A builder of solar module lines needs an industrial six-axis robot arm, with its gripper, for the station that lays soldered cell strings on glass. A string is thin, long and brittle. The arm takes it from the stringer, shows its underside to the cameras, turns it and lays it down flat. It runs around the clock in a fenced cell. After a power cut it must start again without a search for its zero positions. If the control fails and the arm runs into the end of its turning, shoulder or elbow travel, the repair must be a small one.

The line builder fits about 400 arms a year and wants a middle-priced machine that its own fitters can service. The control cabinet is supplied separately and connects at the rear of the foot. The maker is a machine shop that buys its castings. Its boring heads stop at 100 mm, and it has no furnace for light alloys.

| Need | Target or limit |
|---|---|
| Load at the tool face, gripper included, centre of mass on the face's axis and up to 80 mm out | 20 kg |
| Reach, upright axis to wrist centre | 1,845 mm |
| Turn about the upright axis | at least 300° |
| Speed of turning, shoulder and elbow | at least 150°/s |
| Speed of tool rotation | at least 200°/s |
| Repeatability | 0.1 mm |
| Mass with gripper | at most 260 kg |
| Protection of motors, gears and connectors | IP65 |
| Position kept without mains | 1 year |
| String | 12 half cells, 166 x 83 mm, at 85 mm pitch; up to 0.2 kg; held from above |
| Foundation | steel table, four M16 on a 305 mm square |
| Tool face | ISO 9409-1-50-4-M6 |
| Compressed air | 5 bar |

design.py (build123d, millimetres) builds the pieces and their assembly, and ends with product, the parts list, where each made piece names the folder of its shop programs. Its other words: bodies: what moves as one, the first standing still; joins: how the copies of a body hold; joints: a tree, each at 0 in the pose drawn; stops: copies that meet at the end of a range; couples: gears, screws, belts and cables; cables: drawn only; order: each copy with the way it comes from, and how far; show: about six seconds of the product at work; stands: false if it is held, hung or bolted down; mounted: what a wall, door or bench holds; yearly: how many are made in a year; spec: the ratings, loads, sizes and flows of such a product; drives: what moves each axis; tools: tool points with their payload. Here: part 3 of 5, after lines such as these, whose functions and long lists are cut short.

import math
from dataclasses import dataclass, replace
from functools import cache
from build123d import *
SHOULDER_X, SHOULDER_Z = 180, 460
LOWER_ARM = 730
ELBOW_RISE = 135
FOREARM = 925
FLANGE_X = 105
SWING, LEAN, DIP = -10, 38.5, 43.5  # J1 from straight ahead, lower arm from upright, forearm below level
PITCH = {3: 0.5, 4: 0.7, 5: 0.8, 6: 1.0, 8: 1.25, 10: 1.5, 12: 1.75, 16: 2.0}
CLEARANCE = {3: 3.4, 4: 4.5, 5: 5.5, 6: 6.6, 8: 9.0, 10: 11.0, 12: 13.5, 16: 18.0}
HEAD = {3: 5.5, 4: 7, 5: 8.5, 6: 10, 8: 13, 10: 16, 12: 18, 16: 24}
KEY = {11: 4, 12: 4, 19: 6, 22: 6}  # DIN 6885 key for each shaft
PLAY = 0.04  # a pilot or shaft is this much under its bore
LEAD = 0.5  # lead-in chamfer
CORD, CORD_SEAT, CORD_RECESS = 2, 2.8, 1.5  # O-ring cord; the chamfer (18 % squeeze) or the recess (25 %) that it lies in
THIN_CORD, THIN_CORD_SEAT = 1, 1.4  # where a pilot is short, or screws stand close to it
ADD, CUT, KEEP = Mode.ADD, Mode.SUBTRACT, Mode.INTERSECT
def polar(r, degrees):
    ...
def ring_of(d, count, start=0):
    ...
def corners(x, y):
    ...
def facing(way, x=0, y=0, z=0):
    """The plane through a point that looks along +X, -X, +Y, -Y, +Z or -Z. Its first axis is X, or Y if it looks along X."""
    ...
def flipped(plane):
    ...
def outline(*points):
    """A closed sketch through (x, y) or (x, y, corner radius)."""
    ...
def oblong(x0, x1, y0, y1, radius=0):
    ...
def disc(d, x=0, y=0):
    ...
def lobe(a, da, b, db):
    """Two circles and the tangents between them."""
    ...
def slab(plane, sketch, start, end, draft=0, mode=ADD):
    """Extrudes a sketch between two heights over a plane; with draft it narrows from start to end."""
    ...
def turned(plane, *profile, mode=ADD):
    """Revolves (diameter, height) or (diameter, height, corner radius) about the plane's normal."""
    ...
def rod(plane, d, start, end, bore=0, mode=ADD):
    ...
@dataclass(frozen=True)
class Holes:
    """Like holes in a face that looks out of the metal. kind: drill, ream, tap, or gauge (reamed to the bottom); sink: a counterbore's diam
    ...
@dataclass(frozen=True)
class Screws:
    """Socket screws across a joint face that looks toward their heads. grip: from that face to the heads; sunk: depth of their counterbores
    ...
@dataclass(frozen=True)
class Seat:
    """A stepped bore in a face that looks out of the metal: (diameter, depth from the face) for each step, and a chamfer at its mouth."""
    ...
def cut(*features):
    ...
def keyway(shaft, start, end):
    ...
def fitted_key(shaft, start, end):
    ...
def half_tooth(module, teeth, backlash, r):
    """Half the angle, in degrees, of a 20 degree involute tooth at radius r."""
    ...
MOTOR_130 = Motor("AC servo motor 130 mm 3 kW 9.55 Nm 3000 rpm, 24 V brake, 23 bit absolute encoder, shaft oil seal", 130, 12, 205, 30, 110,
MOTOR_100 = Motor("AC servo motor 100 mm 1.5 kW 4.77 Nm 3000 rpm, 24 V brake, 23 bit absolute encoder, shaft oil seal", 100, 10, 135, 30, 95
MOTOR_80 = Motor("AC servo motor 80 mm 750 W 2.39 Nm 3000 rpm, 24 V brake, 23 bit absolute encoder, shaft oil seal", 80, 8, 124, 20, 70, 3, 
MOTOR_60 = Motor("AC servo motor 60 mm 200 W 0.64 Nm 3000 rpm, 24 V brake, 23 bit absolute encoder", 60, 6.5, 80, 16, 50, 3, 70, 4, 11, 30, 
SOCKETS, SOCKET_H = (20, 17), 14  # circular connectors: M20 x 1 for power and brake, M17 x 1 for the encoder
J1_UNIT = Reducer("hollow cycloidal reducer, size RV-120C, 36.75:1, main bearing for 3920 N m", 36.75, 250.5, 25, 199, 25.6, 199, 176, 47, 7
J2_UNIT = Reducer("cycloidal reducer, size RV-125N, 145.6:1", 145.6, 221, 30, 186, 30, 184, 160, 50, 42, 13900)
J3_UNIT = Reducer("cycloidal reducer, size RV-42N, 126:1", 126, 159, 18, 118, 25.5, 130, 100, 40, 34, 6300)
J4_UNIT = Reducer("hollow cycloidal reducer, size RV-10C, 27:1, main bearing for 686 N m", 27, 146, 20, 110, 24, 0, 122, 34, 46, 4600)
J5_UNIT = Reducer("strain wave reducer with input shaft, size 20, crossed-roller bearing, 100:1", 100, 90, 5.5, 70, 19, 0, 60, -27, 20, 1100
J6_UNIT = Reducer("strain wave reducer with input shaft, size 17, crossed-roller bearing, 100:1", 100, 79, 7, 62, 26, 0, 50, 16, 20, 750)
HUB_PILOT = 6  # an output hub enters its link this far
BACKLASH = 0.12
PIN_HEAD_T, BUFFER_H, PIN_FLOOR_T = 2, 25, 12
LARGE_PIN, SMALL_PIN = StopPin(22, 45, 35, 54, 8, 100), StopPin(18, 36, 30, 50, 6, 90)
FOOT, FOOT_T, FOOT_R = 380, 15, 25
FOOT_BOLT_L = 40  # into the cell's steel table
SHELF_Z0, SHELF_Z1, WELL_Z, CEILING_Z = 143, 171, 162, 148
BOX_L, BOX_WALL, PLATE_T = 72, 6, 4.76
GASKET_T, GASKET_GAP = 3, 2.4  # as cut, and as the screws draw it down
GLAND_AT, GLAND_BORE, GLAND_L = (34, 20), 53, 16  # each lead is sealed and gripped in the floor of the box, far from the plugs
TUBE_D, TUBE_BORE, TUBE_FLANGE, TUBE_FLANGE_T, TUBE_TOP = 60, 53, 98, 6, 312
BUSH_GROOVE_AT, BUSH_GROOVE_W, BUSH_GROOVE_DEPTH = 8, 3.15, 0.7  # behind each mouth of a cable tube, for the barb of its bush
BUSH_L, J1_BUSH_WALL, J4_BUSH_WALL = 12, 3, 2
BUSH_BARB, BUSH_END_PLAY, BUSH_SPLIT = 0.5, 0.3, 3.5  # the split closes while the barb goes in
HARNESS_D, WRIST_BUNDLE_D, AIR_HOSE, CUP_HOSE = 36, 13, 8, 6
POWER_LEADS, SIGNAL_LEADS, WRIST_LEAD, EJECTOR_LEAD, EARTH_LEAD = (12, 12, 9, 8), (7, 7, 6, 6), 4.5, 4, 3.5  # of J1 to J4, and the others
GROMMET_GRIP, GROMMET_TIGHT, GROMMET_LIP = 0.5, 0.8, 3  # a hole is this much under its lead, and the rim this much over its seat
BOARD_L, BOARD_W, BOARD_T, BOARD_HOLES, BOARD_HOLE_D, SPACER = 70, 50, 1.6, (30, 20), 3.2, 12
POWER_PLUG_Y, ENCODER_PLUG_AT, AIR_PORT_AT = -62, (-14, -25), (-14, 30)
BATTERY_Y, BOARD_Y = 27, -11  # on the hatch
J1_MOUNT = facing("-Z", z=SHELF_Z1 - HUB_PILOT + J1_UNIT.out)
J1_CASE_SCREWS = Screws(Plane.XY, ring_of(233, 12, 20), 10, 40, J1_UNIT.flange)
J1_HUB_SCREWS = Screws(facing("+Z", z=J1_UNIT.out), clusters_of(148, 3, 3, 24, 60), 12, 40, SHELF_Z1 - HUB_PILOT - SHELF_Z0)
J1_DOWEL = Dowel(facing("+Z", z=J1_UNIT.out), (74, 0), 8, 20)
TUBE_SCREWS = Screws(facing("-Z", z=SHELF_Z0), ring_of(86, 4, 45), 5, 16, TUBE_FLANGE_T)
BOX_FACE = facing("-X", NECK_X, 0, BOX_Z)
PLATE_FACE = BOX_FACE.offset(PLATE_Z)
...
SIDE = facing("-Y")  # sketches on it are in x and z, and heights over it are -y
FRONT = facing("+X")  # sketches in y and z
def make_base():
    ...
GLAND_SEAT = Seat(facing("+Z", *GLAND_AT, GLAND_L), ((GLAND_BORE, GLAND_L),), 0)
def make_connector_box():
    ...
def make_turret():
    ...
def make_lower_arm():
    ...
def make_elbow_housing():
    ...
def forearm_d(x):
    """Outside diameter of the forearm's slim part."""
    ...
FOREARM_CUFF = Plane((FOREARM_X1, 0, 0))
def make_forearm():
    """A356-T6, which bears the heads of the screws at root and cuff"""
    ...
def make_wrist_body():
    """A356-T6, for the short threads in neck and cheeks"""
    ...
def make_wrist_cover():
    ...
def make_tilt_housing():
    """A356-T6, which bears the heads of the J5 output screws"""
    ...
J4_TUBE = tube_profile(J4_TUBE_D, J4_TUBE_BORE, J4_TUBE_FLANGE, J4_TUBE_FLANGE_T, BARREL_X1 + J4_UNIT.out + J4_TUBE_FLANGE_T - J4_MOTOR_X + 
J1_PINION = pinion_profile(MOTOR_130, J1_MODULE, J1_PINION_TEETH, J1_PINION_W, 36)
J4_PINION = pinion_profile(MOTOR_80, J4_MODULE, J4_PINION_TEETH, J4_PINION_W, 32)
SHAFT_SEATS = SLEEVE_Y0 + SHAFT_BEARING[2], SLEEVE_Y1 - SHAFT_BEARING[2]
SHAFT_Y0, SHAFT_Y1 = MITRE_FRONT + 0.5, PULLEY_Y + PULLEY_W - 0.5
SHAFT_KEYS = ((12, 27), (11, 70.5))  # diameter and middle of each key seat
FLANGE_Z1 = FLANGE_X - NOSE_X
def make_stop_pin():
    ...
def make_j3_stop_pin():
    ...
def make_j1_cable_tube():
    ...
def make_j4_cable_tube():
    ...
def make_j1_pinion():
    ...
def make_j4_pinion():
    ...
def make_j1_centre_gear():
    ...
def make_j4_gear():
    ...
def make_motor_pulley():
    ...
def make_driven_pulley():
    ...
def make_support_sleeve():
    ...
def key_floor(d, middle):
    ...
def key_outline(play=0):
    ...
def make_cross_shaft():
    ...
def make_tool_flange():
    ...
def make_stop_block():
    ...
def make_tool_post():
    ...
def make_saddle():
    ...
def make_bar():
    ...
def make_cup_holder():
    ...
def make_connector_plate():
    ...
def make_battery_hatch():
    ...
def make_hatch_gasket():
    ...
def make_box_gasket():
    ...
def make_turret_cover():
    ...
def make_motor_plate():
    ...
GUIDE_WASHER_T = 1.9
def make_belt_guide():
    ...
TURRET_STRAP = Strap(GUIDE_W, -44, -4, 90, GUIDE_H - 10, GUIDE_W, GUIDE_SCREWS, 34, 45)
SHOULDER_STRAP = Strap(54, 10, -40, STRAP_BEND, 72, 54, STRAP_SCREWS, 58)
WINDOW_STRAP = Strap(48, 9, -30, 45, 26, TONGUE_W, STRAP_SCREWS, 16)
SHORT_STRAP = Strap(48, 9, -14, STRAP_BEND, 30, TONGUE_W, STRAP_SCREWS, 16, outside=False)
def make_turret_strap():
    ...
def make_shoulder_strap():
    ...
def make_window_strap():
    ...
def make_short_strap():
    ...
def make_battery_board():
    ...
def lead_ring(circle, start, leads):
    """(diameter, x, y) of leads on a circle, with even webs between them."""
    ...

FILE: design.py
# In the middle the power of J1 and J2; round them the hose, the other power leads, the earth, the encoders and the ejector
J1_LEADS = [(POWER_LEADS[0], -7.5, 0), (POWER_LEADS[1], 7.5, 0),
            *lead_ring(39, 20, (AIR_HOSE, WRIST_LEAD, *POWER_LEADS[2:], WRIST_LEAD, EARTH_LEAD, *SIGNAL_LEADS[::-1], WRIST_LEAD, WRIST_LEAD, EJECTOR_LEAD))]
J4_LEADS = [(WRIST_LEAD, x, y) for x, y in corners(5, 5)]


def grommet(bore, length, leads):
    """A rubber plug in a wall, with a tight hole for each lead. The leads are drawn through before their contacts are crimped on."""
    with BuildPart() as plug:
        turned(Plane.XY, (0, -GROMMET_LIP), (bore + 6, -GROMMET_LIP), (bore + 6, 0), (bore + GROMMET_TIGHT, 0), (bore + GROMMET_TIGHT, length - 2), (bore - 1, length), (0, length))
        for d, x, y in leads:
            rod(facing("+Z", x, y), d - GROMMET_GRIP, -GROMMET_LIP, length, mode=CUT)
    return plug.part


def make_j1_grommet():
    return grommet(GLAND_BORE, GLAND_L, J1_LEADS)


def make_j4_grommet():
    return grommet(J4_GLAND_BORE, BULKHEAD_X1 - BULKHEAD_X0, J4_LEADS)


# ================================================================ bought motors and reducers
def rotor_profile(motor, gap=0):
    """Shaft, magnets, brake disc and encoder disc; with gap, the room that they turn in."""
    journal, core, brake, end = motor.shaft + 3 + gap / 5, round(0.5 * motor.square) + 2 * gap, round(0.62 * motor.square) + 2 * gap, -motor.body - motor.cap / 2
    at = lambda share: round(-share * motor.body)
    return ((0, motor.shoulder), (journal, motor.shoulder), (journal, at(0.15) + gap), (core, at(0.15) + gap), (core, at(0.65) - gap), (journal, at(0.65) - gap), (journal, at(0.8) + gap), (brake, at(0.8) + gap),
            (brake, at(0.84) - gap), (journal, at(0.84) - gap), (journal, end + 2 + gap), (core * 0.7, end + 2 + gap), (core * 0.7, end - gap), (0, end - gap))


def socket_planes(motor):
    return [Plane((motor.square / 2 - 6, 0, z), x_dir=(0, 0, 1), z_dir=(1, 0, 0)) for z in motor.sockets]


LEAD_SOCKETS = [facing("-Z", x, 0, -MOTOR_60.body - MOTOR_60.cap) for x in (6, -6)]  # power with brake, and encoder
LEAD_SIZES = ((4, 4), (3, 5))  # half length and width of each: neither plug goes on the other's socket


def lead_socket(plane, x, y, play=0, mode=ADD):
    """A keyed socket, with a nib on two sides for the plug's latch."""
    x, y = x + play, y + play
    slab(plane, outline((-x, -y), (x, -y), (x, y - 2), (x - 2, y), (-x, y)), 0, 6 + play, mode=mode)
    slab(plane, oblong(-x - 0.5, x + 0.5, -1.5 - play, 1.5 + play), 2 - play, 3.5 + play, mode=mode)


def lead_plug(x, y):
    with BuildPart() as plug:
        slab(Plane.XY, oblong(-x - 1.2, x + 1.2, -y - 1.2, y + 1.2, 1), 0, 10)
        lead_socket(Plane.XY, x, y, 0.05, CUT)
    return plug.part


MOTOR_SEAMS = (0.18, 0.72, 0.94)  # between end shield, stator, brake and rear shield, in shares of the body


def motor_section(half):
    flat = round(0.7 * half)
    quarter = [(half, -flat), (half, -flat / 2), (half - 1, -flat / 2), (half - 1, flat / 2), (half, flat / 2), (half, flat)]
    return outline(*(tuple(Vector(p).rotate(Axis.Z, 90 * k))[:2] for k in range(4) for p in quarter))


@cache
def motor_case(motor):
    half, screws = motor.square / 2, motor.screws(0)
    cap, end = 0.72 * half, -motor.body - motor.cap
    with BuildPart() as case:
        slab(Plane.XY, motor_section(half), -motor.flange, -motor.body)
        for share in MOTOR_SEAMS:
            slab(Plane.XY, disc(2 * motor.square) - motor_section(half - 0.8), -round(share * motor.body), -round(share * motor.body) - 1.2, mode=CUT)
        for x, y in screws.at:
            rod(facing("+Z", x, y), HEAD[motor.screw] + 3, -motor.flange, -motor.body, mode=CUT)
        slab(Plane.XY, oblong(-half, half, -half, half, motor.square / 12), 0, -motor.flange)
        slab(Plane.XY, oblong(-cap, cap, -cap, cap, 0.5 * half), -motor.body, end)
        chamfer(case.edges().group_by(Axis.Z)[0], 2)
        for x, y in ring_of(round(2.2 * cap) - 6, 4, 45):  # the encoder cap's sunk screws
            rod(facing("-Z", x, y, end), half / 7, 0, -2, half / 10, CUT)
            rod(facing("-Z", x, y, end), half / 20, 0, -1.5, mode=CUT)
        turned(Plane.XY, (0, 0), (motor.pilot - PLAY, 0), (motor.pilot - PLAY, motor.spigot - LEAD), (motor.pilot - 1, motor.spigot), (0, motor.spigot))
        for plane, d in zip(socket_planes(motor), SOCKETS):
            slab(plane, oblong(-14, 14, -14, 14, 3), -22, 8)
            rod(plane, d, 8, 8 + SOCKET_H)
        if motor is MOTOR_80:  # lead box
            slab(facing("+X", half - 2, 0, -70), oblong(-11, 11, -14, 14, 2), 0, 13)
        if motor is MOTOR_60:
            for plane, size in zip(LEAD_SOCKETS, LEAD_SIZES):
                lead_socket(plane, *size)
        turned(Plane.XY, *rotor_profile(motor, 0.5), mode=CUT)
        cut(screws.clear)
    return case.part


@cache
def motor_rotor(motor):
    with BuildPart() as rotor:
        turned(Plane.XY, *rotor_profile(motor))
        turned(Plane.XY, (0, motor.shoulder), (motor.shaft - PLAY, motor.shoulder), (motor.shaft - PLAY, motor.reach - LEAD), (motor.shaft - 1, motor.reach), (0, motor.reach))
        fitted_key(motor.shaft, round(0.35 * motor.reach), motor.reach - 2)
        cut(motor.end_hole)
    return rotor.part


def motor_plug(d):
    """An angled circular plug on a thread of d x 1; its lead leaves along +Y."""
    with BuildPart() as plug:
        turned(Plane.XY, (d, 2), (d + 6, 2), (d + 6, 17), (d + 2, 19), (d + 2, 40, 5), (0, 40), (0, SOCKET_H), (d, SOCKET_H))
        turned(facing("+Y", z=29), (0, 0), (d - 1, 0), (d - 1, 24), (d + 2, 24), (d + 2, 34), (d - 5, 38), (0, 38))
    return plug.part


def core_d(unit):
    return min(unit.hub, unit.pilot - 12)


def carrier_profile(unit, gap=0):
    """The output of a reducer, with the land of its main bearing; with gap, its room in the case."""
    core, hub, bore = core_d(unit) + 2 * gap, unit.hub - PLAY + 2 * gap, 0 if gap else unit.bore
    start = -unit.back + (0 if gap else 1)
    land = [(core, -12 - gap), (core + 6, -12 - gap), (core + 6, -6 + gap), (core, -6 + gap)]
    if unit.out < 0:
        return (bore, unit.out), (hub - 1, unit.out), (hub, unit.out + LEAD), (hub, -unit.back - 1), (core, -unit.back - 1), *land, (core, gap), (bore, gap)
    return (bore, start), (core, start), *land, (core, 7 - gap), (hub, 7 - gap), (hub, unit.out - LEAD), (hub - 1, unit.out), (bore, unit.out)


def reducer_case(unit, screws):
    with BuildPart() as case:
        turned(Plane.XY, (0, -unit.back), (unit.pilot - 2, -unit.back), (unit.pilot - PLAY, 1 - unit.back), (unit.pilot - PLAY, 0), (unit.outer, 0), (unit.outer, unit.flange - 1), (unit.outer - 2, unit.flange), (0, unit.flange))
        if unit.nose:
            rod(Plane.XY, unit.nose, unit.flange, unit.out - HUB_PILOT - 1)
        turned(Plane.XY, *carrier_profile(unit, 0.1), mode=CUT)
        if unit.out < 0:
            rod(Plane.XY, 18, 0, unit.flange, mode=CUT)
        cut(screws.clear)
    return case.part


def output_taps(unit):
    return {J1_UNIT: [J1_HUB_SCREWS.tapped], J2_UNIT: [J2_HUB_SCREWS.tapped], J3_UNIT: [J3_HUB_SCREWS.tapped], J4_UNIT: [J4_HUB_SCREWS.tapped, J4_TUBE_SCREWS.tapped], J5_UNIT: [J5_HUB_SCREWS.tapped], J6_UNIT: [J6_HUB_SCREWS.tapped]}[unit]


def reducer_output(unit, dowel=None):
    with BuildPart() as carrier:
        turned(Plane.XY, *carrier_profile(unit))
        if unit is J1_UNIT:
            cut(J1_OUTLET)
        if unit is J4_UNIT:  # seat of the cable tube
            rod(Plane.XY, unit.bore + 1, 26, unit.out)
            cut(Seat(facing("+Z", z=unit.out), ((J4_TUBE_D, unit.out - 26),), CORD_SEAT))
        if unit is J5_UNIT:  # groove of its O-ring
            rod(Plane.XY, J5_HUB_RING + 5.4, unit.out, unit.out + CORD_RECESS, J5_HUB_RING, CUT)
        if unit is J6_UNIT:  # closed face
            rod(Plane.XY, unit.bore + 1, 1, unit.out)
        rod(Plane.XY, unit.bore + 4.2, -16.1, -12.9, mode=CUT)
        cut(*output_taps(unit), *([dowel.below] if dowel else []))
    return carrier.part


def input_journal(unit, start, end, bore=0):
    """The part of a reducer's input that turns inside it, with the collar that locates it."""
    d = unit.bore - 0.1
    turned(Plane.XY, (bore, start), (d, start), (d, -16), (d + 4, -16), (d + 4, -13), (d, -13), (d, end), (bore, end))


J1_GEAR_SEAT = facing("-Z", z=J1_MOUNT.origin.Z - J1_GEAR_Z)
J4_GEAR_SEAT = facing("-Z", z=J4_GEAR_X - BARREL_X1)


def hollow_input(unit, seat, bore, flange, spigot, screws, end):
    top = seat.origin.Z
    with BuildPart() as sleeve:
        input_journal(unit, top, end, bore)
        turned(Plane.XY, (bore, top - 4), (spigot - 1, top - 4), (spigot - PLAY, top - 3.5), (spigot - PLAY, top), (flange, top), (flange, -unit.back - 2), (bore, -unit.back - 2))
        cut(screws.on(seat).tapped_through(-unit.back - 2 - top))
    return sleeve.part


INPUT_GRIP = 15


def keyed_input(unit, motor, motor_z):
    """The input gear of a solid reducer: it bottoms on the motor shaft and is drawn onto it by a screw."""
    floor = motor_z + motor.reach
    with BuildPart() as gear:
        input_journal(unit, -unit.back, unit.out - 8)
        rod(Plane.XY, unit.bore - 4, motor_z + motor.shoulder + 3, -unit.back)
        cut(Seat(facing("-Z", z=motor_z + motor.shoulder + 3), ((motor.shaft, motor.reach - motor.shoulder - 3),)))
        keyway(motor.shaft, motor_z, floor)
        cut(Screws(facing("+Z", z=floor), ((0, 0),), motor.end_screw, 0, INPUT_GRIP, unit.out - 8 - floor - INPUT_GRIP).clear)
    return gear.part


J5_INPUT_END = Holes(facing("+Z", z=SHAFT_Y1 - CHEEK_Y), ((0, 0),), 4, 10, "tap")
J6_INPUT_END = Holes(facing("-Z", z=SHAFT_Y0 - NOSE_X), ((0, 0),), 4, 10, "tap")


def make_j5_input():
    end = J5_INPUT_END.face.origin.Z
    with BuildPart() as shaft:
        input_journal(J5_UNIT, -18, -1)
        rod(Plane.XY, 15, -1, SLEEVE_Y1 - CHEEK_Y)
        rod(Plane.XY, MOTOR_60.shaft - PLAY, 0, end)
        fitted_key(MOTOR_60.shaft, end - 11, end - 1)
        cut(J5_INPUT_END)
    return shaft.part


def make_j6_input():
    end = J6_INPUT_END.face.origin.Z
    with BuildPart() as shaft:
        input_journal(J6_UNIT, -J6_UNIT.back, 0)
        rod(Plane.XY, 16, MITRE_BACK + SHIM[2] - NOSE_X, -J6_UNIT.back)
        rod(Plane.XY, 12 - PLAY, end, -J6_UNIT.back)
        slab(key_floor(12, SHAFT_KEYS[0][1] - NOSE_X), key_outline(), 0, 4, mode=CUT)
        cut(J6_INPUT_END)
    return shaft.part


def make_mitre_gear():
    """A stock mitre gear with straight teeth; the apex of its cones is the origin."""
    lean, pitch = math.sqrt(0.5), MITRE_MODULE * MITRE_TEETH / 2
    cone = pitch / lean
    inner = 1 - MITRE_FACE / cone
    heel = lambda out: (pitch + out * lean, pitch - out * lean)

    def section(height):
        points = []
        for k in range(MITRE_TEETH):
            for side, outs in ((-1, (-1.25, -0.4, 0.3, 1.05)), (1, (1.05, 0.3, -0.4, -1.25))):
                for out in (MITRE_MODULE * share for share in outs):
                    r, h = heel(out)
                    points.append(polar(r * height / h, 360 * k / MITRE_TEETH + side * half_tooth(MITRE_MODULE, MITRE_TEETH / lean, BACKLASH, cone + out) / lean))
        return (Plane.XY.offset(height) * outline(*points)).faces()[0]

    (tip_r, tip_h), (back_r, back_h) = heel(MITRE_MODULE), heel(-2.3 * MITRE_MODULE)
    toe = inner * (tip_r + tip_h)
    with BuildPart() as gear:
        loft([section(10), section(22)], ruled=True)
        turned(Plane.XY, (0, MITRE_FRONT), (2 * (toe - MITRE_FRONT), MITRE_FRONT), (2 * inner * tip_r, inner * tip_h), (2 * tip_r, tip_h), (2 * back_r, back_h), (0, back_h), mode=KEEP)
        turned(Plane.XY, (0, back_h), (24, back_h), (24, MITRE_BACK - 2), (15.5, MITRE_BACK - 2), (15.5, MITRE_BACK), (0, MITRE_BACK))
        rod(Plane.XY, 12, 0, MITRE_BACK, mode=CUT)
        keyway(12, 0, MITRE_BACK)
    return gear.part


def belt(length):
    """A closed HTD belt from a pulley at the origin to one on -X."""
    span = (length - PULLEY_TEETH * BELT_PITCH) / 2
    with BuildPart() as band:
        slab(Plane.XY, lobe((0, 0), PULLEY_D + 3.4, (-span, 0), PULLEY_D + 3.4), 0, BELT_W)
        slab(Plane.XY, lobe((0, 0), PULLEY_D, (-span, 0), PULLEY_D), 0, BELT_W, mode=CUT)
        with BuildSketch(), Locations((-span / 2, 0)), GridLocations(BELT_PITCH, PULLEY_D - 0.6, int(span / BELT_PITCH) - 4, 2):
            Circle(1.5)
        extrude(amount=BELT_W)
    return band.part


# ================================================================ bought small parts
@cache
def screw(size, length):
    """ISO 4762."""
    with BuildPart() as part:
        turned(Plane.XY, (0, -length), (size - 0.8, -length), (size, 0.4 - length), (size, 0), (HEAD[size], 0), (HEAD[size], 0.9 * size), (HEAD[size] - 0.2 * size, size), (0, size))
        with BuildSketch(Plane.XY.offset(size)):
            RegularPolygon({3: 2.5, 4: 3, 5: 4, 6: 5, 8: 6, 10: 8, 12: 10, 16: 14}[size] / 2, 6, major_radius=False)
        extrude(amount=-0.55 * size, mode=CUT)
    return part.part


@cache
def ring(bore, outside, thickness):
    with BuildPart() as part:
        rod(Plane.XY, outside, 0, thickness, bore)
    return part.part


@cache
def pin(d, length):
    with BuildPart() as part:
        turned(Plane.XY, (0, 0), (d - 1.2, 0), (d, 0.6), (d, length - 0.6), (d - 1.2, length), (0, length))
    return part.part


@cache
def o_ring(bore, cord=CORD):
    with BuildPart() as part:
        Torus((bore + cord) / 2, cord / 2)
    return part.part


def raceway(bore, outside, width, gap=0):
    """The inner ring's outside, with the groove that the balls run in."""
    land = round(bore + 0.316 * (outside - bore), 1) + gap
    return (land, 0.3 * width + gap), (land - 1, 0.4 * width + gap), (land - 1, 0.6 * width - gap), (land, 0.7 * width - gap)


@cache
def inner_ring(bore, outside, width):
    groove = raceway(bore, outside, width)
    land = groove[0][0]
    with BuildPart() as part:
        turned(Plane.XY, (bore + 0.6, 0), (land, 0), *groove, (land, width), (bore + 0.6, width), (bore, width - 0.3), (bore, 0.3))
    return part.part


@cache
def outer_ring(bore, outside, width):
    """With its balls and shields."""
    balls, race = raceway(bore, outside, width, 0.05), outside - 0.3 * (outside - bore)
    inside = balls[0][0]
    with BuildPart() as part:
        turned(Plane.XY, (inside, 0.3), (race, 0.3), (race, 0), (outside - 0.6, 0), (outside, 0.3), (outside, width - 0.3), (outside - 0.6, width), (race, width), (race, width - 0.3), (inside, width - 0.3), *balls[::-1])
    return part.part


def lip_seal(shaft, outside, width):
    """Its open side, which faces the grease, is z = 0."""
    lip = min(2, round(0.3 * width, 1))
    with BuildPart() as part:
        turned(Plane.XY, (outside + 0.25, 0), (outside + 0.25, width), (shaft + lip, width), (shaft - 0.3, lip), (shaft + lip, lip / 2), (shaft + 2.5 * lip, width - lip), (outside - 2 * lip, width - lip), (outside - 2 * lip, 0))
    return part.part


def make_key():
    with BuildPart() as key:
        slab(Plane.XY, key_outline(), 0, KEY[12])
    return key.part


def hexagon(across, start, end, mode=ADD):
    slab(Plane.XY, outline(*ring_of(across / math.cos(math.pi / 6), 6)), start, end, mode=mode)


@cache
def nut(size, across, height):
    with BuildPart() as part:
        hexagon(across, 0, height)
        turned(Plane.XY, (size, 0), (across, 0), (across * 1.2, height / 4), (across * 1.2, 0.75 * height), (across, height), (size, height), mode=KEEP)
    return part.part


def cable_guide(bore, wall):
    """A split plastic bush that snaps into each mouth of a cable tube; the bundle lies loose in it, and twists."""
    hole, flange, barb, catch = bore - 2 * wall, bore + 2 * wall, bore + 2 * BUSH_BARB, BUSH_GROOVE_AT + BUSH_END_PLAY
    with BuildPart() as bush:
        turned(Plane.XY, (hole, -wall, wall - 0.5), (flange, -wall), (flange, 0), (bore, 0), (bore, catch), (barb, catch), (barb, catch + 1), (bore - 1, BUSH_L), (hole, BUSH_L, wall / 2))
        slab(Plane.XY, oblong(0, bore, -BUSH_SPLIT / 2, BUSH_SPLIT / 2), -wall, BUSH_L, mode=CUT)
    return bush.part


def flush_plug(d):
    with BuildPart() as plug:
        turned(Plane.XY, (0, -d), (d - 1, -d), (d, 0.5 - d), (d, 0), (0, 0))
        hexagon(d / 2, -d / 2, 0, CUT)
    return plug.part


def make_earth_lug():
    with BuildPart() as lug:
        slab(Plane.XY, lobe((0, 0), 9, (0, 8), 5), 0, PLATE_EARTH.grip)
        rod(facing("+Y", z=3), 5, 7, 16)
        cut(replace(PLATE_EARTH, joint=Plane.XY).clear)
    return lug.part


def make_air_inlet():
    """A bulkhead union, with a push-in socket at each end."""
    with BuildPart() as union:
        turned(Plane.XY, (0, -24), (14, -24), (14, -16), (BULKHEAD_D, -16), (BULKHEAD_D, 0), (14, 0), (14, 14), (0, 14))
        hexagon(19, 0, 5)
        turned(Plane.XY, (0, -24), (AIR_HOSE, -24), (AIR_HOSE, -8), (6, -8), (6, -2), (AIR_HOSE, -2), (AIR_HOSE, 14), (0, 14), mode=CUT)
    return union.part


def make_grease_plug():
    with BuildPart() as plug:
        turned(Plane.XY, (0, -7), (9, -7), (10, -6.5), (10, 0), (14, 0), (14, 2.5), (13, 3), (0, 3))
        hexagon(5, -2, 3, CUT)
    return plug.part


def make_eye_bolt():
    """DIN 580 M16."""
    with BuildPart() as eye:
        turned(Plane.XY, (0, -27), (14, -27), (16, -26), (16, 0), (35, 0), (35, 6), (24, 11), (0, 11))
        with Locations(facing("-Y", z=31)):
            Torus(24.5, 7)
    return eye.part


def buffer(stop):
    """Stretched over the stop pin, up to its head."""
    top = stop.out - PIN_HEAD_T
    with BuildPart() as bush:
        turned(Plane.XY, (stop.d - 0.4, top - BUFFER_H), (stop.buffer_d, top - BUFFER_H, 1), (stop.buffer_d, top, 1), (stop.d - 0.4, top))
    return bush.part


def make_power_plug():
    """Bulkhead housing with its hood locked on."""
    with BuildPart() as plug:
        slab(Plane.XY, oblong(-21.5, 21.5, -46.5, 46.5, 4), 0, 4)
        slab(Plane.XY, oblong(-16, 16, -31, 31, 3), -14, 0)
        slab(Plane.XY, oblong(-20, 20, -35, 35, 4), 4, 29)
        slab(Plane.XY, oblong(-21.5, 21.5, -36.5, 36.5, 5), 29, 88, 2)
        slab(FRONT, oblong(-30, 30, 16, 36, 6), -25, 25)
        turned(Plane.XY, (0, 88), (36, 88), (36, 100), (32, 100), (32, 112, 5), (0, 112))
        cut(replace(POWER_PLUG_SCREWS, joint=Plane.XY).clear)
    return plug.part


def make_encoder_plug():
    with BuildPart() as plug:
        slab(Plane.XY, oblong(-17, 17, -17, 17, 3), 0, 4)
        turned(Plane.XY, (0, -12), (21, -12), (21, 14), (28, 14), (28, 32), (24, 34), (24, 62), (18, 72), (0, 72))
        cut(replace(ENCODER_PLUG_SCREWS, joint=Plane.XY).clear)
    return plug.part


def make_battery_pack():
    with BuildPart() as pack:
        slab(Plane.XY, oblong(-9, 9, -42, 42, 3), 0, 3)
        slab(SIDE, lobe((0, 12), 18, (0, 29), 18), -28, 28)
        slab(Plane.XY, oblong(-6, 6, -28, 28), 2, 8)
        cut(replace(BATTERY_SCREWS, joint=Plane.XY).clear)
    return pack.part


def make_ejector():
    """Vacuum ejector with supply and blow-off valves, check valve and vacuum switch; the vacuum port is a push-in socket on its side."""
    with BuildPart() as ejector:
        slab(Plane.XY, lobe(EJECTOR_SCREWS.at[0], 11, EJECTOR_SCREWS.at[1], 11), 0, 4)
        slab(Plane.XY, oblong(-10, 16, -11, 11, 2), 0, 26)
        turned(facing("+X", z=14), (0, 10), (25, 10), (25, 30), (19, 32), (19, 42), (0, 42))
        rod(VACUUM_PORT.face, 13.5, -22, 0)
        cut(replace(EJECTOR_SCREWS, joint=Plane.XY).clear, *EJECTOR_PORTS, VACUUM_PORT)
    return ejector.part


VACUUM_PORT = Seat(facing("+Y", 21, 22, 14), ((AIR_HOSE, 14),))
EJECTOR_PORTS = (Holes(facing("+X", 42, 0, 14), ((0, 0),), 10, 9, "tap"), Holes(facing("-X", -10, 0, 14), ((0, 0),), 10, 9, "tap"))


def make_silencer():
    with BuildPart() as silencer:
        turned(Plane.XY, (0, -6), (10, -6), (10, 0), (18, 0), (18, 24, 2), (0, 24))
    return silencer.part


def make_air_elbow():
    with BuildPart() as elbow:
        turned(Plane.XY, (0, -6), (10, -6), (10, 0), (13, 0), (13, 19, 3), (0, 19))
        hexagon(14, 0, 5)
        turned(facing("+Y", z=12), (0, 0), (11, 0), (11, 16), (13.5, 16), (13.5, 24), (0, 24))
        turned(facing("+Y", z=12), (0, 0), (6, 0), (6, 10), (8, 10), (8, 24), (0, 24), mode=CUT)
        rod(Plane.XY, 6, -6, 15.5, mode=CUT)
    return elbow.part


def make_tee():
    with BuildPart() as tee:
        turned(Plane.XY, (0, -4), (5, -4), (5, 0), (7, 0), (7, TEE_H), (0, TEE_H))
        hexagon(9, 0, 4)
        turned(facing("+Y", z=TEE_H), (0, -TEE_REACH), (10, -TEE_REACH), (10, -15), (9, -15), (9, 15), (10, 15), (10, TEE_REACH), (0, TEE_REACH))
        rod(facing("+Y", z=TEE_H), 6, -TEE_REACH, TEE_REACH, mode=CUT)
        rod(Plane.XY, 2.5, -4, TEE_H, mode=CUT)
    return tee.part

def blanking_plug(hose):
    with BuildPart() as plug:
        turned(Plane.XY, (0, -12), (hose - 1, -12), (hose, -11), (hose, 0), (hose + 2, 0), (hose + 2, 6, 1), (0, 6))
    return plug.part


STEM_PORT = Holes(facing("+Z", z=STEM_TOP), ((0, 0),), 5, 6, "tap")
NIPPLE_Z = CUP_Z + CUP_H - HOLDER_Z


def make_stem():
    """A sprung cup stem, screwed into its holder from above and locked from below; the cup goes over a barb."""
    with BuildPart() as stem:
        turned(Plane.XY, (0, NIPPLE_Z - 4), (3.8, NIPPLE_Z - 4), (5.2, NIPPLE_Z - 2.5), (4, NIPPLE_Z - 2.5), (4, NIPPLE_Z), (6.4, NIPPLE_Z), (6.4, -10), (8, -10), (8, 0), (9, 0), (9, STEM_TOP), (0, STEM_TOP))
        hexagon(11, 0, 4)
        cut(STEM_PORT)
        rod(Plane.XY, 2, NIPPLE_Z - 4, STEM_TOP, mode=CUT)
    return stem.part


def make_cup():
    with BuildPart() as cup:
        turned(Plane.XY, (CUP_D, 0), (CUP_D, 0.6), (8, 4), (8, CUP_H), (3.6, CUP_H), (3.6, CUP_H - 2.5), (5.2, CUP_H - 2.5), (5.2, 4), (CUP_D - 2, 0))
    return cup.part


SLOT_NUT_HOLE = Holes(facing("+Z", z=-SLOT_LIP), ((0, 0),), 6, 5, "tap", through=True)


def make_slot_nut():
    with BuildPart() as nut:
        slab(SIDE, outline((-7.5, -SLOT_LIP), (7.5, -SLOT_LIP), (7.5, -4.6), (4.8, -SLOT_LIP - 5), (-4.8, -SLOT_LIP - 5), (-7.5, -4.6)), -7, 7)
        cut(SLOT_NUT_HOLE)
    return nut.part


def forearm_tie(x):
    """Round the forearm and the vacuum hose on its far side."""
    d, hose = forearm_d(x - 3) + 0.1, polar(forearm_d(x) / 2 + 5, HOSE_ANGLE)
    with BuildPart() as tie:
        slab(FRONT, lobe((0, 0), d + 2.6, hose, 11.6), x - 3, x + 3)
        slab(FRONT, lobe((0, 0), d, hose, 9), x - 3, x + 3, mode=CUT)
    return tie.part


HOSE_ANGLE = 42


def make_harness_tie():
    """Round the sleeve, which lies on z = 0, and the tongue of a strap under it."""
    half, r = TONGUE_W / 2, SLEEVE_HOSE / 2 + 1
    loop = lambda t: outline((-half - t, -STRAP_T - t), (half + t, -STRAP_T - t), (r + t + 2, r, 30), (r + t - 5, 2 * r + t, 14 + t), (5 - r - t, 2 * r + t, 14 + t), (-r - t - 2, r, 30))
    with BuildPart() as tie:
        slab(SIDE, loop(1.6), -4, 4)
        slab(SIDE, loop(0), -4, 4, mode=CUT)
    return tie.part


WASHER_T = {4: 1.5, 6: 3, 8: 3, 16: 3}
BASE = Pos(0, 0, FOOT_BOLT_L - WASHER_T[16] - FOOT_T)  # the cell's table top; heights count from the tips of the bolts in it
TURRET = BASE * Rot(0, 0, SWING)
ARM = TURRET * Pos(SHOULDER_X, 0, SHOULDER_Z) * Rot(0, LEAN, 0)
ELBOW = ARM * Pos(0, 0, LOWER_ARM) * Rot(0, DIP - LEAN, 0)
ROLL = ELBOW * Pos(0, 0, ELBOW_RISE)
WRIST = ROLL * Pos(FOREARM, 0, 0)
TILT = WRIST * Rot(0, 90 - DIP, 0)
TOOL = Pos((TILT * Pos(FLANGE_X, 0, 0)).position)
FLANGE = TOOL * Rot(180, 0, 0) * Pos(0, 0, -FLANGE_Z1)


def at(frame, plane):
    return frame * plane.location


def all_at(frame, feature):
    return [frame * place for place in feature.places]


def spun(degrees):
    return Rot(0, 0, degrees)


def up(z):
    return Pos(0, 0, z)


PLATE, BOX = at(BASE, PLATE_FACE), at(BASE, BOX_FACE)
HATCH = at(PLATE, HATCH_SCREWS.joint) * up(HATCH_SCREWS.grip)
BOARD = HATCH * Pos(BOARD_Y, 0, -SPACER) * Rot(180, 0, 90)
BATTERY = at(HATCH, BATTERY_SCREWS.joint)
POWER_PLUG, ENCODER_PLUG = at(PLATE, POWER_PLUG_SCREWS.joint), at(PLATE, ENCODER_PLUG_SCREWS.joint)
J1_CASE, J1_CARRIER, J1_SERVO = at(TURRET, J1_MOUNT), at(BASE, J1_MOUNT), at(TURRET, J1_MOTOR)
J1_INPUT = J1_CASE * spun(-J1_MOTOR_ANGLE)
J1_WHEEL = at(J1_INPUT, J1_GEAR_SEAT)
J2_CASE, J2_CARRIER, J2_SERVO = at(TURRET, J2_MOUNT), at(ARM, J2_HUB), at(TURRET, J2_MOTOR)
J3_CASE, J3_CARRIER, J3_SERVO = at(ELBOW, J3_MOUNT), at(ARM, J3_HUB), at(ELBOW, J3_MOTOR)
J4_CASE, J4_CARRIER, J4_SERVO = at(ELBOW, J4_MOUNT), at(ROLL, J4_HUB), at(ELBOW, J4_MOTOR)
J4_INPUT = J4_CASE * spun(180 / J4_GEAR_TEETH)
J4_WHEEL = at(J4_INPUT, J4_GEAR_SEAT)
J5_CASE, J5_CARRIER, J5_SERVO = at(WRIST, J5_MOUNT), at(TILT, J5_MOUNT), at(WRIST, J5_MOTOR)
J6_CASE, J6_SERVO, CROSS = at(TILT, J6_MOUNT), at(WRIST, J6_MOTOR), at(TILT, CROSS_AXIS)
J6_INPUT = J6_CASE * spun(180 / MITRE_TEETH)
J6_MITRE = J6_INPUT * up(-NOSE_X)
J2_MOTOR_Z, J3_MOTOR_Z = BOSS_Y0 - BOSS_MOTOR_Y, J3_MOUNT_Y - ELBOW_MOTOR_Y
J2_INPUT = J2_SERVO * up(-J2_MOTOR_Z)
WRIST_SERVOS = (J5_SERVO, J6_SERVO)
LEAD_PLUGS = [at(servo, plane) for servo in WRIST_SERVOS for plane in LEAD_SOCKETS]
J1_TUBE_MOUTH, J4_TUBE_MOUTH = BASE * up(SHELF_Z0 - TUBE_FLANGE_T), J4_CARRIER * up(J4_UNIT.out + J4_TUBE_FLANGE_T) * Rot(180, 0, 0)
J1_GUIDES = (J1_TUBE_MOUTH, BASE * up(TUBE_TOP) * Rot(180, 0, 0))
J4_GUIDES = (J4_TUBE_MOUTH, J4_TUBE_MOUTH * up(max(h for _, h in J4_TUBE)) * Rot(180, 0, 0))
J1_GLAND, J4_GLAND = at(BOX, flipped(GLAND_SEAT.face)), at(ROLL, facing("-X", BULKHEAD_X1))
STOP_PINS = {"J1": (LARGE_PIN, at(TURRET, J1_PIN)), "J2": (LARGE_PIN, at(ARM, J2_PIN)), "J3": (SMALL_PIN, at(ARM, J3_PIN))}
LARGE_STOPS, J3_STOP = (STOP_PINS["J1"][1], STOP_PINS["J2"][1]), STOP_PINS["J3"][1]
AIR_INLET, EARTHS = PLATE * Pos(*AIR_PORT_AT), (at(PLATE, PLATE_EARTH.joint) * spun(90), at(BASE, BASE_EARTH.joint) * spun(90))
J4_FILLER, EJECTOR_FEED = ELBOW * VENT_HOLE.seats[0] * spun(-130), at(ELBOW, EJECTOR_SCREWS.joint) * EJECTOR_PORTS[1].face.location * spun(-90)
GREASE_PORTS = ((TURRET, J1_GREASE), (TURRET, J2_GREASE), (ARM, HUB_PORT), (ARM, HEAD_PORT), (ELBOW, WEB_PLUG), (ELBOW, J3_GREASE), (ELBOW, J4_GREASE), (ELBOW, J3_VENT), (TILT, TILT_GREASE))
GREASE_PLUGS = [frame * seat for frame, port in GREASE_PORTS for seat in port.seats]
MOTOR_PULLEYS = [servo * up(PULLEY_Y - WRIST_MOTOR_Y) for servo in WRIST_SERVOS]
DRIVEN_PULLEYS = [J5_CASE * up(PULLEY_Y - CHEEK_Y), CROSS * up(PULLEY_Y)]
MITRE_FRONTS = [place * up(MITRE_FRONT) * Rot(180, 0, 0) for place in (CROSS, J6_MITRE)]
GUIDE_ENDS = [place * up(PULLEY_W) for place in MOTOR_PULLEYS + DRIVEN_PULLEYS]
J1_END, J4_END = J1_SERVO * up(J1_PINION[4][1]), J4_SERVO * up(J4_PINION[4][1])
PLUGS = [at(servo, plane) * up(8) * spun(turn) for servo, motor, turn in ((J1_SERVO, MOTOR_130, 0), (J2_SERVO, MOTOR_130, 180), (J3_SERVO, MOTOR_100, 180)) for plane in socket_planes(motor)]
COVERS = [at(WRIST, face) for face in COVER_FACES]
EJECTOR = at(ELBOW, EJECTOR_SCREWS.joint)
SHOULDER_GUIDE, ARM_GUIDE, ELBOW_STRAP, DECK_GUIDE = at(ARM, ARM_GUIDES[0]), at(ARM, ARM_GUIDES[1]), at(ELBOW, ELBOW_GUIDE), at(TURRET, TURRET_GUIDE)
TIES = [place * strap.tie_place for place, strap in ((DECK_GUIDE, TURRET_STRAP), (ELBOW_STRAP, SHORT_STRAP), (SHOULDER_GUIDE, SHOULDER_STRAP), (ARM_GUIDE, WINDOW_STRAP))]
STEMS = [TOOL * Pos(side * CUP_X, y, HOLDER_Z) for side in (-1, 1) for y in STATION_Y]
SPLITTERS = [at(TOOL, outlet.face) for outlet in POST_OUTLETS]
VACUUM_INLET = at(TOOL, POST_INLET.face) * spun(125)
ROW_ENDS = [TOOL * Pos(side * CUP_X, end * (STATION_Y[-1] + TEE_REACH), TEE_Z) * Rot(-90 * end, 0, 0) for side in (-1, 1) for end in (-1, 1)]


if __name__ == "__main__":
    def screws(frame, row):
        return [place * screw(row.size, row.length) for place in all_at(frame, row)]

    def dowel(frame, row):
        return frame * row.place * pin(row.d, row.length)

    o_ring_z, thin_ring_z = (chamfer_size * (1 - math.sqrt(0.5)) for chamfer_size in (CORD_SEAT, THIN_CORD_SEAT))
    grease_plug, air_elbow, tee, harness_tie, large_pin, large_buffer = make_grease_plug(), make_air_elbow(), make_tee(), make_harness_tie(), make_stop_pin(), buffer(LARGE_PIN)
    wrist_cover, motor_plate, motor_pulley, driven_pulley, belt_guide, mitre_gear, key = make_wrist_cover(), make_motor_plate(), make_motor_pulley(), make_driven_pulley(), make_belt_guide(), make_mitre_gear(), make_key()
    cup_holder, stem, cup, slot_nut, port_plug = make_cup_holder(), make_stem(), make_cup(), make_slot_nut(), blanking_plug(CUP_HOSE)
    earth_lug, deck_plug, j1_guide, j4_guide = make_earth_lug(), flush_plug(TOOLING_HOLES.d), cable_guide(TUBE_BORE, J1_BUSH_WALL), cable_guide(J4_TUBE_BORE, J4_BUSH_WALL)
    (power_plug, signal_plug), (power_lead_plug, signal_lead_plug) = map(motor_plug, SOCKETS), (lead_plug(*size) for size in LEAD_SIZES)
    assembly = Compound(children=[
        BASE * make_base(),  # Base-1
        *[place * ring(17, 30, WASHER_T[16]) for place in all_at(BASE, FOOT_HOLES)],  # Foot washer
        *[place * up(WASHER_T[16]) * screw(16, FOOT_BOLT_L) for place in all_at(BASE, FOOT_HOLES)],  # Foot bolt
        at(BASE, STOP_SCREWS.joint) * make_stop_block(),  # Stop block-1
        *screws(BASE, STOP_SCREWS),  # Stop screw
        J1_TUBE_MOUTH * make_j1_cable_tube(),  # J1 cable tube-1
        *[place * j1_guide for place in J1_GUIDES],  # J1 cable guide
        at(BASE, TUBE_SEAT.face) * up(-o_ring_z) * o_ring(J1_UNIT.bore),  # J1 tube ring-1
        *screws(BASE, TUBE_SCREWS),  # J1 tube screw
        BASE * J1_DROP.places[0] * up(-CORD_RECESS / 2) * o_ring(J1_DRAIN_RING),  # J1 drain ring-1
        at(BASE, J1_DRAIN.face) * up(-1) * flush_plug(J1_DRAIN.d),  # J1 drain plug-1
        BOX * make_connector_box(),  # Connector box-1
        J1_GLAND * make_j1_grommet(),  # J1 grommet-1
        BOX * up(BOX_L + (GASKET_GAP - GASKET_T) / 2) * make_box_gasket(),  # Box gasket-1
        PLATE * make_connector_plate(),  # Connector plate-1
        *screws(BASE, BOX_SCREWS),  # Box screw
        *screws(BOX, PLATE_SCREWS),  # Plate screw
        POWER_PLUG * make_power_plug(),  # Power plug-1
        ENCODER_PLUG * make_encoder_plug(),  # Encoder plug-1
        *screws(PLATE, POWER_PLUG_SCREWS),  # Plug screw
        *screws(PLATE, ENCODER_PLUG_SCREWS),  # Plug screw
        AIR_INLET * make_air_inlet(),  # Air inlet-1
        AIR_INLET * up(-PLATE_T - BULKHEAD_NUT[2]) * nut(*BULKHEAD_NUT),  # Air inlet nut-1
        *[place * earth_lug for place in EARTHS],  # Earth lug
        *[place * up(PLATE_EARTH.grip) * screw(PLATE_EARTH.size, PLATE_EARTH.length) for place in EARTHS],  # Earth screw
        at(PLATE, HATCH_SCREWS.joint) * up((GASKET_GAP - GASKET_T) / 2) * make_hatch_gasket(),  # Hatch gasket-1
        HATCH * make_battery_hatch(),  # Battery hatch-1
        *screws(PLATE, HATCH_SCREWS),  # Hatch screw
        *[HATCH * Pos(*post, -SPACER) * ring(3, 4.2, SPACER) for post in BOARD_POSTS],  # Board post
        BOARD * make_battery_board(),  # Battery board-1
        *[BOARD * Pos(*hole, BOARD_T) * screw(3, 6) for hole in corners(*BOARD_HOLES)],  # Board screw
        BATTERY * make_battery_pack(),  # Battery pack-1
        *screws(HATCH, BATTERY_SCREWS),  # Battery screw
        J1_CARRIER * reducer_output(J1_UNIT, J1_DOWEL),  # J1 reducer carrier-1
        *screws(J1_CARRIER, J1_HUB_SCREWS),  # J1 carrier screw
        dowel(J1_CARRIER, J1_DOWEL),  # J1 dowel-1

        TURRET * make_turret(),  # Turret-1
        J1_CASE * reducer_case(J1_UNIT, J1_CASE_SCREWS),  # J1 reducer case-1
        *screws(J1_CASE, J1_CASE_SCREWS),  # J1 case screw
        J1_CASE * up(-o_ring_z) * o_ring(J1_UNIT.pilot),  # J1 case ring-1
        J1_INPUT * hollow_input(J1_UNIT, J1_GEAR_SEAT, J1_SLEEVE_BORE, J1_SLEEVE_FLANGE, J1_SLEEVE_SPIGOT, J1_GEAR_SCREWS, J1_UNIT.out - 8),  # J1 reducer input-1
        J1_WHEEL * make_j1_centre_gear(),  # J1 centre gear-1
        *screws(J1_WHEEL, J1_GEAR_SCREWS),  # J1 gear screw
        TURRET * up(J1_BEARING_Z) * outer_ring(*J1_BEARING),  # J1 bearing outer-1
        TURRET * up(J1_BEARING_Z) * inner_ring(*J1_BEARING),  # J1 bearing inner-1
        TURRET * up(HOUSE_Z) * lip_seal(*J1_SEAL),  # J1 lip seal-1
        *[servo * motor_case(MOTOR_130) for servo in (J1_SERVO, J2_SERVO)],  # Large motor
        *[servo * motor_rotor(MOTOR_130) for servo in (J1_SERVO, J2_SERVO)],  # Large rotor
        *[servo * up(o_ring_z) * o_ring(MOTOR_130.pilot) for servo in (J1_SERVO, J2_SERVO)],  # Large motor ring
        *screws(J1_SERVO, BIG_MOTOR_SCREWS),  # Large motor screw
        *screws(J2_SERVO, BIG_MOTOR_SCREWS),  # Large motor screw
        J1_SERVO * make_j1_pinion(),  # J1 pinion-1
        J1_END * ring(CLEARANCE[8], 30, WASHER_T[8]),  # J1 end washer-1
        J1_END * up(WASHER_T[8]) * screw(8, 20),  # J1 end screw-1
        J2_CASE * reducer_case(J2_UNIT, J2_CASE_SCREWS),  # J2 reducer case-1
        *screws(J2_CASE, J2_CASE_SCREWS),  # J2 case screw
        J2_CASE * up(-o_ring_z) * o_ring(J2_UNIT.pilot),  # J2 case ring-1
        J2_INPUT * keyed_input(J2_UNIT, MOTOR_130, J2_MOTOR_Z),  # J2 reducer input-1
        J2_SERVO * up(MOTOR_130.reach + INPUT_GRIP) * screw(8, 30),  # J2 end screw-1
        *[place * power_plug for place in PLUGS[::2]],  # Motor plug
        *[place * signal_plug for place in PLUGS[1::2]],  # Signal plug
        TURRET * make_turret_cover(),  # Turret cover-1
        *screws(TURRET, COVER_SCREWS),  # Turret cover screw
        at(TURRET, EYE_HOLE.face) * make_eye_bolt(),  # Eye bolt-1
        at(TURRET, SLING_HOLE.face) * flush_plug(SLING_HOLE.d),  # Eye plug-1
        *[place * deck_plug for place in all_at(TURRET, TOOLING_HOLES)],  # Deck plug
        *[place * large_pin for place in LARGE_STOPS],  # Stop pin
        *[place * large_buffer for place in LARGE_STOPS],  # Buffer
        *[copy for place in LARGE_STOPS for copy in screws(place, LARGE_PIN.screw)],  # Stop pin screw
        *[place * grease_plug for place in GREASE_PLUGS],  # Grease plug
        DECK_GUIDE * make_turret_strap(),  # Turret strap-1
        *screws(DECK_GUIDE, GUIDE_SCREWS),  # Strap screw
        *[place * harness_tie for place in TIES],  # Harness tie

        ARM * make_lower_arm(),  # Lower arm-1
        J2_CARRIER * reducer_output(J2_UNIT, J2_DOWEL),  # J2 reducer carrier-1
        *screws(J2_CARRIER, J2_HUB_SCREWS),  # J2 carrier screw
        dowel(J2_CARRIER, J2_DOWEL),  # J2 dowel-1
        J2_CARRIER * up(J2_UNIT.out + CORD_RECESS / 2) * o_ring(J2_HUB_RING),  # J2 hub ring-1
        J3_CARRIER * reducer_output(J3_UNIT, J3_DOWEL),  # J3 reducer carrier-1
        *screws(J3_CARRIER, J3_HUB_SCREWS),  # J3 carrier screw
        dowel(J3_CARRIER, J3_DOWEL),  # J3 dowel-1
        J3_CARRIER * up(J3_UNIT.out + CORD_RECESS / 2) * o_ring(J3_HUB_RING),  # J3 hub ring-1
        J3_STOP * make_j3_stop_pin(),  # J3 stop pin-1
        J3_STOP * buffer(SMALL_PIN),  # J3 buffer-1
        *screws(J3_STOP, SMALL_PIN.screw),  # J3 stop pin screw
        SHOULDER_GUIDE * make_shoulder_strap(),  # Shoulder strap-1
        ARM_GUIDE * make_window_strap(),  # Window strap-1
        ELBOW_STRAP * make_short_strap(),  # Short strap-1
        *[copy for place in (SHOULDER_GUIDE, ARM_GUIDE, ELBOW_STRAP) for copy in screws(place, STRAP_SCREWS)],  # Strap screw

        ELBOW * make_elbow_housing(),  # Elbow housing-1
        J3_CASE * reducer_case(J3_UNIT, J3_CASE_SCREWS),  # J3 reducer case-1
        *screws(J3_CASE, J3_CASE_SCREWS),  # J3 case screw
        J3_CASE * up(-o_ring_z) * o_ring(J3_UNIT.pilot),  # J3 case ring-1
        J3_CASE * keyed_input(J3_UNIT, MOTOR_100, J3_MOTOR_Z),  # J3 reducer input-1
        J3_SERVO * motor_case(MOTOR_100),  # J3 motor-1
        J3_SERVO * motor_rotor(MOTOR_100),  # J3 rotor-1
        J3_SERVO * up(thin_ring_z) * o_ring(MOTOR_100.pilot, THIN_CORD),  # J3 motor ring-1
        *screws(J3_SERVO, J3_MOTOR_SCREWS),  # J3 motor screw
        J3_SERVO * up(MOTOR_100.reach + INPUT_GRIP) * screw(6, 25),  # J3 end screw-1
        J4_CASE * reducer_case(J4_UNIT, J4_CASE_SCREWS),  # J4 reducer case-1
        *screws(J4_CASE, J4_CASE_SCREWS),  # J4 case screw
        J4_CASE * up(-o_ring_z) * o_ring(J4_UNIT.pilot),  # J4 case ring-1
        J4_INPUT * hollow_input(J4_UNIT, J4_GEAR_SEAT, J4_SLEEVE_BORE, J4_SLEEVE_FLANGE, J4_SLEEVE_SPIGOT, J4_GEAR_SCREWS, 24),  # J4 reducer input-1
        J4_WHEEL * make_j4_gear(),  # J4 gear-1
        *screws(J4_WHEEL, J4_GEAR_SCREWS),  # J4 gear screw
        J4_SERVO * motor_case(MOTOR_80),  # J4 motor-1
        J4_SERVO * motor_rotor(MOTOR_80),  # J4 rotor-1
        J4_SERVO * up(MOTOR_80.spigot + CORD_RECESS / 2) * o_ring(J4_MOTOR_RING),  # J4 motor ring-1
        *screws(J4_SERVO, J4_MOTOR_SCREWS),  # J4 motor screw
        J4_SERVO * make_j4_pinion(),  # J4 pinion-1
        J4_END * ring(CLEARANCE[6], 26, WASHER_T[6]),  # J4 end washer-1
        J4_END * up(WASHER_T[6]) * screw(6, 16),  # J4 end screw-1
        at(ELBOW, flipped(J4_SEAL_SEAT.face)) * lip_seal(*J4_SEAL),  # J4 lip seal-1
        EJECTOR * make_ejector(),  # Ejector-1
        *screws(ELBOW, EJECTOR_SCREWS),  # Ejector screw
        at(EJECTOR, EJECTOR_PORTS[0].face) * make_silencer(),  # Silencer-1
        *[place * air_elbow for place in (EJECTOR_FEED, J4_FILLER)],  # Air elbow
        at(J4_FILLER, facing("+Y", 0, 24, 12)) * blanking_plug(AIR_HOSE),  # Filler plug-1

        ROLL * make_forearm(),  # Forearm-1
        J4_CARRIER * reducer_output(J4_UNIT, J4_DOWEL),  # J4 reducer output-1
        *screws(J4_CARRIER, J4_HUB_SCREWS),  # Forearm screw
        dowel(J4_CARRIER, J4_DOWEL),  # J4 dowel-1
        J4_TUBE_MOUTH * make_j4_cable_tube(),  # J4 cable tube-1

        *[place * j4_guide for place in J4_GUIDES],  # J4 cable guide
        J4_GLAND * make_j4_grommet(),  # J4 grommet-1
        J4_CARRIER * up(J4_UNIT.out - o_ring_z) * o_ring(J4_TUBE_D),  # J4 tube ring-1
        J4_CARRIER * up(J4_UNIT.out + CORD_RECESS / 2) * o_ring(FOREARM_RING),  # Forearm ring-1
        at(ROLL, CUFF_SEAT.face) * up(-o_ring_z) * o_ring(WRIST_SPIGOT),  # Cuff ring-1
        *screws(J4_CARRIER, J4_TUBE_SCREWS),  # J4 tube screw
        ROLL * forearm_tie(FOREARM_TIES[0]),  # Upper hose tie-1
        ROLL * forearm_tie(FOREARM_TIES[1]),  # Lower hose tie-1
        WRIST * make_wrist_body(),  # Wrist body-1
        *screws(at(ROLL, FOREARM_CUFF), CUFF_SCREWS),  # Cuff screw
        dowel(at(ROLL, FOREARM_CUFF), CUFF_DOWEL),  # Cuff dowel-1
        *[place * wrist_cover for place in COVERS],  # Wrist cover
        *[copy for place in COVERS for copy in screws(place, COVER_BOLTS)],  # Wrist cover screw
        *[servo * motor_case(MOTOR_60) for servo in WRIST_SERVOS],  # Wrist motor
        *[servo * motor_rotor(MOTOR_60) for servo in WRIST_SERVOS],  # Wrist rotor
        *[place * power_lead_plug for place in LEAD_PLUGS[::2]],  # Lead plug
        *[place * signal_lead_plug for place in LEAD_PLUGS[1::2]],  # Signal lead plug
        *[servo * motor_plate for servo in WRIST_SERVOS],  # Motor plate
        *[copy for servo in WRIST_SERVOS for copy in screws(servo, WRIST_MOTOR_SCREWS)],  # Wrist motor screw
        *[copy for servo in WRIST_SERVOS for copy in screws(servo, EAR_SCREWS)],  # Motor plate screw
        *[place * motor_pulley for place in MOTOR_PULLEYS],  # Motor pulley
        *[place * driven_pulley for place in DRIVEN_PULLEYS],  # Driven pulley
        *[place * ring(CLEARANCE[4], 16, WASHER_T[4]) for place in MITRE_FRONTS],  # End washer
        *[place * up(WASHER_T[4]) * screw(4, 8) for place in MITRE_FRONTS],  # End screw
        *[place * belt_guide for place in GUIDE_ENDS],  # Belt guide
        *[place * up(GUIDE_WASHER_T) * screw(4, 8) for place in GUIDE_ENDS],  # End screw
        at(WRIST, SIDE) * up(BELT_Y) * belt(J5_BELT),  # J5 belt-1
        at(WRIST, CROSS_AXIS) * up(BELT_Y) * belt(J6_BELT),  # J6 belt-1
        J5_CASE * reducer_case(J5_UNIT, J5_CASE_SCREWS),  # J5 reducer case-1
        *screws(J5_CASE, J5_CASE_SCREWS),  # J5 case screw
        J5_CASE * up(-thin_ring_z) * o_ring(J5_UNIT.pilot, THIN_CORD),  # J5 case ring-1
        J5_CASE * make_j5_input(),  # J5 reducer input-1
        at(WRIST, CROSS_AXIS) * make_support_sleeve(),  # Support sleeve-1
        *screws(WRIST, SLEEVE_SCREWS),  # Sleeve screw
        at(WRIST, SLEEVE_SEAT.face) * up(-thin_ring_z) * o_ring(SLEEVE_PILOT, THIN_CORD),  # Sleeve ring-1
        at(WRIST, CROSS_AXIS) * up(SHAFT_SEAL_Y) * lip_seal(*SHAFT_SEAL),  # Cross shaft seal-1
        CROSS * up(SUPPORT_Y) * inner_ring(*SUPPORT_BEARING),  # Support bearing inner-1
        *[CROSS * up(y) * outer_ring(*SHAFT_BEARING) for y in (SLEEVE_Y0, SHAFT_SEATS[1])],  # Shaft bearing outer
        *[CROSS * up(y) * inner_ring(*SHAFT_BEARING) for y in (SLEEVE_Y0, SHAFT_SEATS[1])],  # Shaft bearing inner
        CROSS * make_cross_shaft(),  # Cross shaft-1
        *[at(CROSS, key_floor(d, middle)) * key for d, middle in SHAFT_KEYS],  # Key
        at(J6_MITRE, key_floor(*SHAFT_KEYS[0])) * key,  # Key
        *[place * mitre_gear for place in (CROSS, J6_MITRE)],  # Mitre gear
        *[place * up(MITRE_BACK) * ring(*SHIM) for place in (CROSS, J6_MITRE)],  # Shim

        TILT * make_tilt_housing(),  # Tilt housing-1
        J5_CARRIER * reducer_output(J5_UNIT),  # J5 reducer output-1
        *screws(J5_CARRIER, J5_HUB_SCREWS),  # J5 output screw
        J5_CARRIER * up(J5_UNIT.out + CORD_RECESS / 2) * o_ring(J5_HUB_RING),  # J5 hub ring-1
        CROSS * up(SUPPORT_Y) * outer_ring(*SUPPORT_BEARING),  # Support bearing outer-1
        CROSS * up(TILT_Y - SUPPORT_SEAL[2]) * lip_seal(*SUPPORT_SEAL),  # J5 lip seal-1
        J6_CASE * reducer_case(J6_UNIT, J6_CASE_SCREWS),  # J6 reducer case-1
        *screws(J6_CASE, J6_CASE_SCREWS),  # J6 case screw
        J6_CASE * up(-thin_ring_z) * o_ring(J6_UNIT.pilot, THIN_CORD),  # J6 case ring-1
        J6_INPUT * make_j6_input(),  # J6 reducer input-1

        FLANGE * reducer_output(J6_UNIT, J6_DOWEL),  # J6 reducer output-1
        dowel(FLANGE, J6_DOWEL),  # J6 dowel-1
        FLANGE * make_tool_flange(),  # Tool flange-1
        *screws(FLANGE, J6_HUB_SCREWS),  # Flange screw
        TOOL * make_tool_post(),  # Tool post-1
        dowel(TOOL, TOOL_DOWEL),  # Tool dowel-1
        *screws(TOOL, TOOL_SCREWS),  # Post screw
        TOOL * make_saddle(),  # Saddle-1
        *screws(TOOL, SADDLE_SCREWS),  # Saddle screw
        TOOL * up(BAR_TOP - BAR / 2) * make_bar(),  # Bar-1
        *screws(TOOL, BAR_SCREWS),  # Bar screw
        *screws(TOOL, HOLDER_SCREWS),  # Holder screw
        *[at(TOOL, row.joint) * Pos(*place) * slot_nut for row in (BAR_SCREWS, HOLDER_SCREWS) for place in row.at],  # Slot nut
        *[TOOL * Pos(0, y, HOLDER_Z) * cup_holder for y in STATION_Y],  # Cup holder
        *[place * stem for place in STEMS],  # Cup stem
        *[place * up(-HOLDER_T - STEM_NUT[2]) * nut(*STEM_NUT) for place in STEMS],  # Stem nut
        *[place * up(CUP_Z - HOLDER_Z) * cup for place in STEMS],  # Suction cup
        *[place * up(STEM_TOP) * tee for place in STEMS],  # Tee
        *[place * tee for place in SPLITTERS],  # Tee
        *[place * port_plug for place in ROW_ENDS],  # Port plug
        VACUUM_INLET * air_elbow,  # Air elbow
    ])


# ================================================================ product
YELLOW = "#e3a81c paint"
IRON, ALLOY, GEAR_STEEL, SHEET, STRAP_STEEL = "ductile iron", "aluminium A356", "case-hardening steel 16MnCr5", "mild steel S235", "structural steel S355"


def made(name, material, finish):
    return {name: {"folder": name.lower().replace(" ", "_"), "material": material, "finish": finish}}


def bought(name, sold_as, finish=None, material=None, grams=None, threads=(), **more):
    given = {"finish": finish, "material": material, "grams": grams, "threads": list(threads)}
    return {name: {"bought": sold_as, **{word: value for word, value in given.items() if value}, **more}}


def fastener(name, row, finish="blackened steel"):
    size, length = (row.size, row.length) if isinstance(row, Screws) else row
    return bought(name, f"ISO4762 M{size}x{length}", finish)


def male(d, start, end, pitch=None):
    return [{"male": True, "d": d, "pitch": pitch or PITCH[d], "from": [0, 0, start], "to": [0, 0, end]}]


def servo_motor(case, rotor, motor):
    sockets = [{"male": True, "d": d, "pitch": 1, "from": list(plane.offset(8 + SOCKET_H).origin), "to": list(plane.offset(8).origin)} for plane, d in zip(socket_planes(motor), SOCKETS)]
    return bought(case, motor.name, "#1e1f21 paint", "steel", round(0.78 * motor.grams), sockets) | bought(rotor, motor.name, "steel", "steel", round(0.22 * motor.grams), motor.end_hole.threads())


def reducer(joint, output, unit, finish, input_threads=(), case=0.42):
    """case: its share of the unit's mass."""
    taps = [thread for holes in output_taps(unit) for thread in holes.threads()]
    return (bought(f"{joint} reducer case", unit.name, finish, "steel", round(case * unit.grams)) | bought(f"{joint} reducer {output}", unit.name, "blackened steel", "steel", round((0.92 - case) * unit.grams), taps)
            | bought(f"{joint} reducer input", unit.name, "steel", "steel", round(0.08 * unit.grams), input_threads))


def bearing(name, sold_as, grams):
    return bought(f"{name} inner", sold_as, "steel", "steel", grams and round(0.35 * grams)) | bought(f"{name} outer", sold_as, "steel", "steel", grams and round(0.65 * grams))


def plug_thread(d):
    return [{"male": False, "d": d, "pitch": 1, "from": [0, 0, 2], "to": [0, 0, SOCKET_H]}]


def planned(*holes):
    return [thread for row in holes for thread in row.threads()]


# Screws are class 12.9, and all are set in medium thread locker, which also seals the tapped holes that go through; the adhesive isn't listed
PIECES = {
    **made("Base", IRON, YELLOW), **made("Turret", IRON, YELLOW), **made("Lower arm", IRON, YELLOW),
    **made("Connector box", ALLOY, YELLOW), **made("Elbow housing", ALLOY, YELLOW), **made("Forearm", ALLOY, YELLOW),
